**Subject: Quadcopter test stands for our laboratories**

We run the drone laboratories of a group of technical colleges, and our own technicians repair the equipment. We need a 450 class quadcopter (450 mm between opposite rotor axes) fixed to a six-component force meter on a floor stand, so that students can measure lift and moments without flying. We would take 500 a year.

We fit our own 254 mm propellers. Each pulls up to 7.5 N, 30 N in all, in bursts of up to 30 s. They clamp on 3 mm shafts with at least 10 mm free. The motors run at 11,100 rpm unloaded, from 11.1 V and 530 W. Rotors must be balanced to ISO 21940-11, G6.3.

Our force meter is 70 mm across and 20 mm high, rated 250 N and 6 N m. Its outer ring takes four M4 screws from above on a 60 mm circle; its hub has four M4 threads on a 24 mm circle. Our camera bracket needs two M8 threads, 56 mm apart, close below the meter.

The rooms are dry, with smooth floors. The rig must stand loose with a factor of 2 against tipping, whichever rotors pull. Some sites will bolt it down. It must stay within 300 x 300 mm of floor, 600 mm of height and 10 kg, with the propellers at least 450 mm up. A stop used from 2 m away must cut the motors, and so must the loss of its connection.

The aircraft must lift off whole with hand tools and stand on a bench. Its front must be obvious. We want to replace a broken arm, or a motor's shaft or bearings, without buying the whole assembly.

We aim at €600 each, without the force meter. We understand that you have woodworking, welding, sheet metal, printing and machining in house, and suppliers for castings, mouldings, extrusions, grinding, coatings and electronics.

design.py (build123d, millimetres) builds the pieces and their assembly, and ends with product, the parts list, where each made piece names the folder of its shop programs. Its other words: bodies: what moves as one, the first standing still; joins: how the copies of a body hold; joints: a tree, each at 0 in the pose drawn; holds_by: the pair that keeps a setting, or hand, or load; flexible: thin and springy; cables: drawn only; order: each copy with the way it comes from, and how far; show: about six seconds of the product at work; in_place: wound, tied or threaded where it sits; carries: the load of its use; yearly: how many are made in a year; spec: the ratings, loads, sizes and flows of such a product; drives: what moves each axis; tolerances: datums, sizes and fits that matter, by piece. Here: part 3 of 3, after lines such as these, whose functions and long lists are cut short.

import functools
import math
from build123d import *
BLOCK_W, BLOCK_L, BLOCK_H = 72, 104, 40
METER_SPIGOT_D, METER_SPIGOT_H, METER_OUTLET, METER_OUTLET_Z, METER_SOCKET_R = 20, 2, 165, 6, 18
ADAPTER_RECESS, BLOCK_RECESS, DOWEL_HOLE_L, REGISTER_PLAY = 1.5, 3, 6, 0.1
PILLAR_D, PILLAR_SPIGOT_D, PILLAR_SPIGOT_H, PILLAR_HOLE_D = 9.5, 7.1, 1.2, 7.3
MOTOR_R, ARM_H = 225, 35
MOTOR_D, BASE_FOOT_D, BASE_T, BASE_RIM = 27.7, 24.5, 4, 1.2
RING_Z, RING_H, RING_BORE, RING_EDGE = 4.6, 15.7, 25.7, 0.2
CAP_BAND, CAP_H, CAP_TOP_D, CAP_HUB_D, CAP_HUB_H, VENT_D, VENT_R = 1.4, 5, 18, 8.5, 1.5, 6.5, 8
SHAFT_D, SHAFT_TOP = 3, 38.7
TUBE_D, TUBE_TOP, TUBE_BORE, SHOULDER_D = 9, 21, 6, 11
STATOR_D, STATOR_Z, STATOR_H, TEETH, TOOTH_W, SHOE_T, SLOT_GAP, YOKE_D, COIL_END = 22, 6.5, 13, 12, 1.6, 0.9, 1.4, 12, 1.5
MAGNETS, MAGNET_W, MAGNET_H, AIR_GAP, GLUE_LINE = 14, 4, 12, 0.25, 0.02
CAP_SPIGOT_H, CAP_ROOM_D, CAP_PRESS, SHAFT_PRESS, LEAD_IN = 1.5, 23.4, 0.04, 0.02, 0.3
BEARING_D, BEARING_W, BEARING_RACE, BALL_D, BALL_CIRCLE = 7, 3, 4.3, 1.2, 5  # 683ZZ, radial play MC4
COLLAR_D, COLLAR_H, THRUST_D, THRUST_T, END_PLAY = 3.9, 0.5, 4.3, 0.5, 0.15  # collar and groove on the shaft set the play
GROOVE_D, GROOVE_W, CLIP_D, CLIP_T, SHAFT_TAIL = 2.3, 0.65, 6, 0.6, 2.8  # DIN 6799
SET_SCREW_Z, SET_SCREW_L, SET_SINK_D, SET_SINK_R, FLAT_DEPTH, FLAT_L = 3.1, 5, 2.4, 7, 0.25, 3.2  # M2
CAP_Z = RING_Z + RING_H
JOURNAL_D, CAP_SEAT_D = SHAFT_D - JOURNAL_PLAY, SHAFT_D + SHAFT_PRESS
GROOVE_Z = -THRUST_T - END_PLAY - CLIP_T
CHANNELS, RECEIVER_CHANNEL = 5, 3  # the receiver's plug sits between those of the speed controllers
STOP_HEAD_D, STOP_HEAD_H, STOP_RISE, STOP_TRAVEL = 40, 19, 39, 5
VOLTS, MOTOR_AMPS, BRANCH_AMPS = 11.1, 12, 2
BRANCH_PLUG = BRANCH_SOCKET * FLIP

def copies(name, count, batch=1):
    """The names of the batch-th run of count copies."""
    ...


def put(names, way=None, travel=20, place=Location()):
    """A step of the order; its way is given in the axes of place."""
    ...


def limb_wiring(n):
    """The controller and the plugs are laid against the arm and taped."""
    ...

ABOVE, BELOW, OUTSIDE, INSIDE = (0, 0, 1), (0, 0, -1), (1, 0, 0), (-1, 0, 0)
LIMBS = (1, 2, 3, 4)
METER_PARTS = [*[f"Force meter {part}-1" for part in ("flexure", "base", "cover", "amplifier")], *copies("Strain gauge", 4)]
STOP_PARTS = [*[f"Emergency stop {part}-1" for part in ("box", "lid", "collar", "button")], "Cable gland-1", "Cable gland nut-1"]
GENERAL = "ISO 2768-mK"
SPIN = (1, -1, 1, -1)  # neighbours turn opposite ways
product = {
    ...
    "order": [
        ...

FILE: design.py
        {"group": "airframe", "steps": [
            put("Bottom plate-1"), put("Stop socket-1", ABOVE), put("Receiver-1", ABOVE),
            put(copies("Board spacer", 4), ABOVE), put("@flight controller", ABOVE), put(copies("Board screw", 4), ABOVE), put(copies("Board nut", 4), BELOW),
            *[step for n in LIMBS for step in (put(f"@arm {n}", ABOVE), put(copies("Frame screw, thread lock", 2, 8 + n), BELOW))],
            *[step for n in LIMBS for step in limb_wiring(n)],
            {**put("Root tape-1"), "in_place": "wound"}, *[put(plug, INSIDE, 10) for plug in copies("Servo plug", CHANNELS)], put("Sense plug-1", ABOVE, 10),
            put("Chafe sleeve-1", BELOW, 30), put("@main plug", (0, -1, 0), 40),  # the main lead and the branch are soldered on while their pads lie open
            put(copies("Pillar", 4), ABOVE, 40), put("@lid", ABOVE), put(copies("Frame screw, thread lock", 16), ABOVE)]},
        put("@stand"), put("@fixture", ABOVE), put(copies("Wood screw", 4), ABOVE, 90),
        put(METER_PARTS, ABOVE), put(copies("Meter screw", 4), ABOVE, 30), put("USB plug-1", OUTSIDE),
        put("@adapter", ABOVE), put(copies("Adapter screw, thread lock", 4), ABOVE), put(copies("Upright spacer", 4), ABOVE, 90),
        # The finished airframe goes on whole. Its four nuts take 1.5 N m, a quarter of the force meter's range.
        put("@airframe", ABOVE, 90), put(copies("Upright washer", 4), ABOVE, 50), put(copies("Upright nut, thread lock", 4), ABOVE, 50),
        put("@branch socket", OUTSIDE), put("@branch plug", ABOVE, 20, BRANCH_PLUG), put("JST plug-1", OUTSIDE),
        put(STOP_PARTS, OUTSIDE), put("Stop plug-1", ABOVE, 10),
    ],
    "show": [
        *[{"move": {f"rotor {n}": 360 * SPIN[n - 1]}, "seconds": 0.6} for n in LIMBS],
        *[{"move": {f"rotor {n}": 360 * turn * SPIN[n - 1] for n, turn in zip(LIMBS, turns)}, "seconds": 1.3, "steady": True}
          for turns in ((4, 4, 4, 4), (8, 6, 6, 8), (12, 8, 10, 10))],
        {"move": {"stop button": STOP_TRAVEL}, "seconds": 0.3},
    ],
    "carries": [{"on": copies("Motor shaft", 4), "newtons": 30, "way": [0, 0, 1]}],  # full thrust once 254 mm propellers are fitted
    "tolerances": {
        "Motor base": {"general": GENERAL, "datums": [[SHOULDER_D / 2, 0, 0], [BEARING_D / 2, 0, BEARING_W / 2]], "features": [
            *[{"at": [0, 0, z], "size": "H6", "position": 0.02, "ra": 0.8} for z in (BEARING_W / 2, TUBE_TOP - BEARING_W / 2)],
            *[{"at": [(TUBE_BORE + BEARING_D) / 4, 0, z], "place": 0.02} for z in (BEARING_W, TUBE_TOP - BEARING_W)],
            {"at": [TUBE_D / 2 - GLUE_LINE, 0, STATOR_Z + STATOR_H / 2], "size": "js7", "position": 0.02}]},
        "Motor shaft": {"general": GENERAL, "datums": [[(JOURNAL_D + COLLAR_D) / 4, 0, TUBE_TOP], [JOURNAL_D / 2, 0, STATOR_Z]], "features": [
            {"at": [JOURNAL_D / 2, 0, STATOR_Z], "size": "h5", "ra": 0.4},
            {"at": [-CAP_SEAT_D / 2, 0, CAP_Z + SET_SCREW_Z], "size": "h5", "position": 0.01},
            {"at": [JOURNAL_D / 2, 0, SHAFT_TOP - SHAFT_D], "size": "h6"},
            {"at": [(GROOVE_D + JOURNAL_D) / 4, 0, GROOVE_Z], "place": 0.03}]},
        "Rotor cap": {"general": GENERAL, "datums": [[(RING_BORE + MOTOR_D) / 4, 0, 0], [RING_BORE / 2, 0, -CAP_SPIGOT_H / 2]],
                      "features": [{"at": [0, 0, CAP_H], "size": "H6", "position": 0.02}, {"at": [(RING_BORE + CAP_PRESS) / 2, 0, -CAP_SPIGOT_H / 2], "size": "js6"}]},
        "Rotor ring": {"general": GENERAL, "features": [{"at": [0, 0, RING_H / 2], "size": "JS6"}]},
        "Fixture block": {"general": GENERAL, "datums": [[METER_SPIGOT_D, 0, BLOCK_H], [METER_SPIGOT_D / 2, 0, BLOCK_H - BLOCK_RECESS / 2]],
                          "features": [{"at": [0, 0, BLOCK_H - BLOCK_RECESS / 2], "size": "H8"}]},
        "Pillar": {"general": GENERAL, "datums": [[(PILLAR_SPIGOT_D + PILLAR_D) / 4, 0, 0]], "features": [{"at": [PILLAR_SPIGOT_D / 2, 0, ARM_H], "place": 0.05}]},
    },
    "spec": {"grams": 8550, "volts": VOLTS, "watts": 530, "rpm": 11100},
}
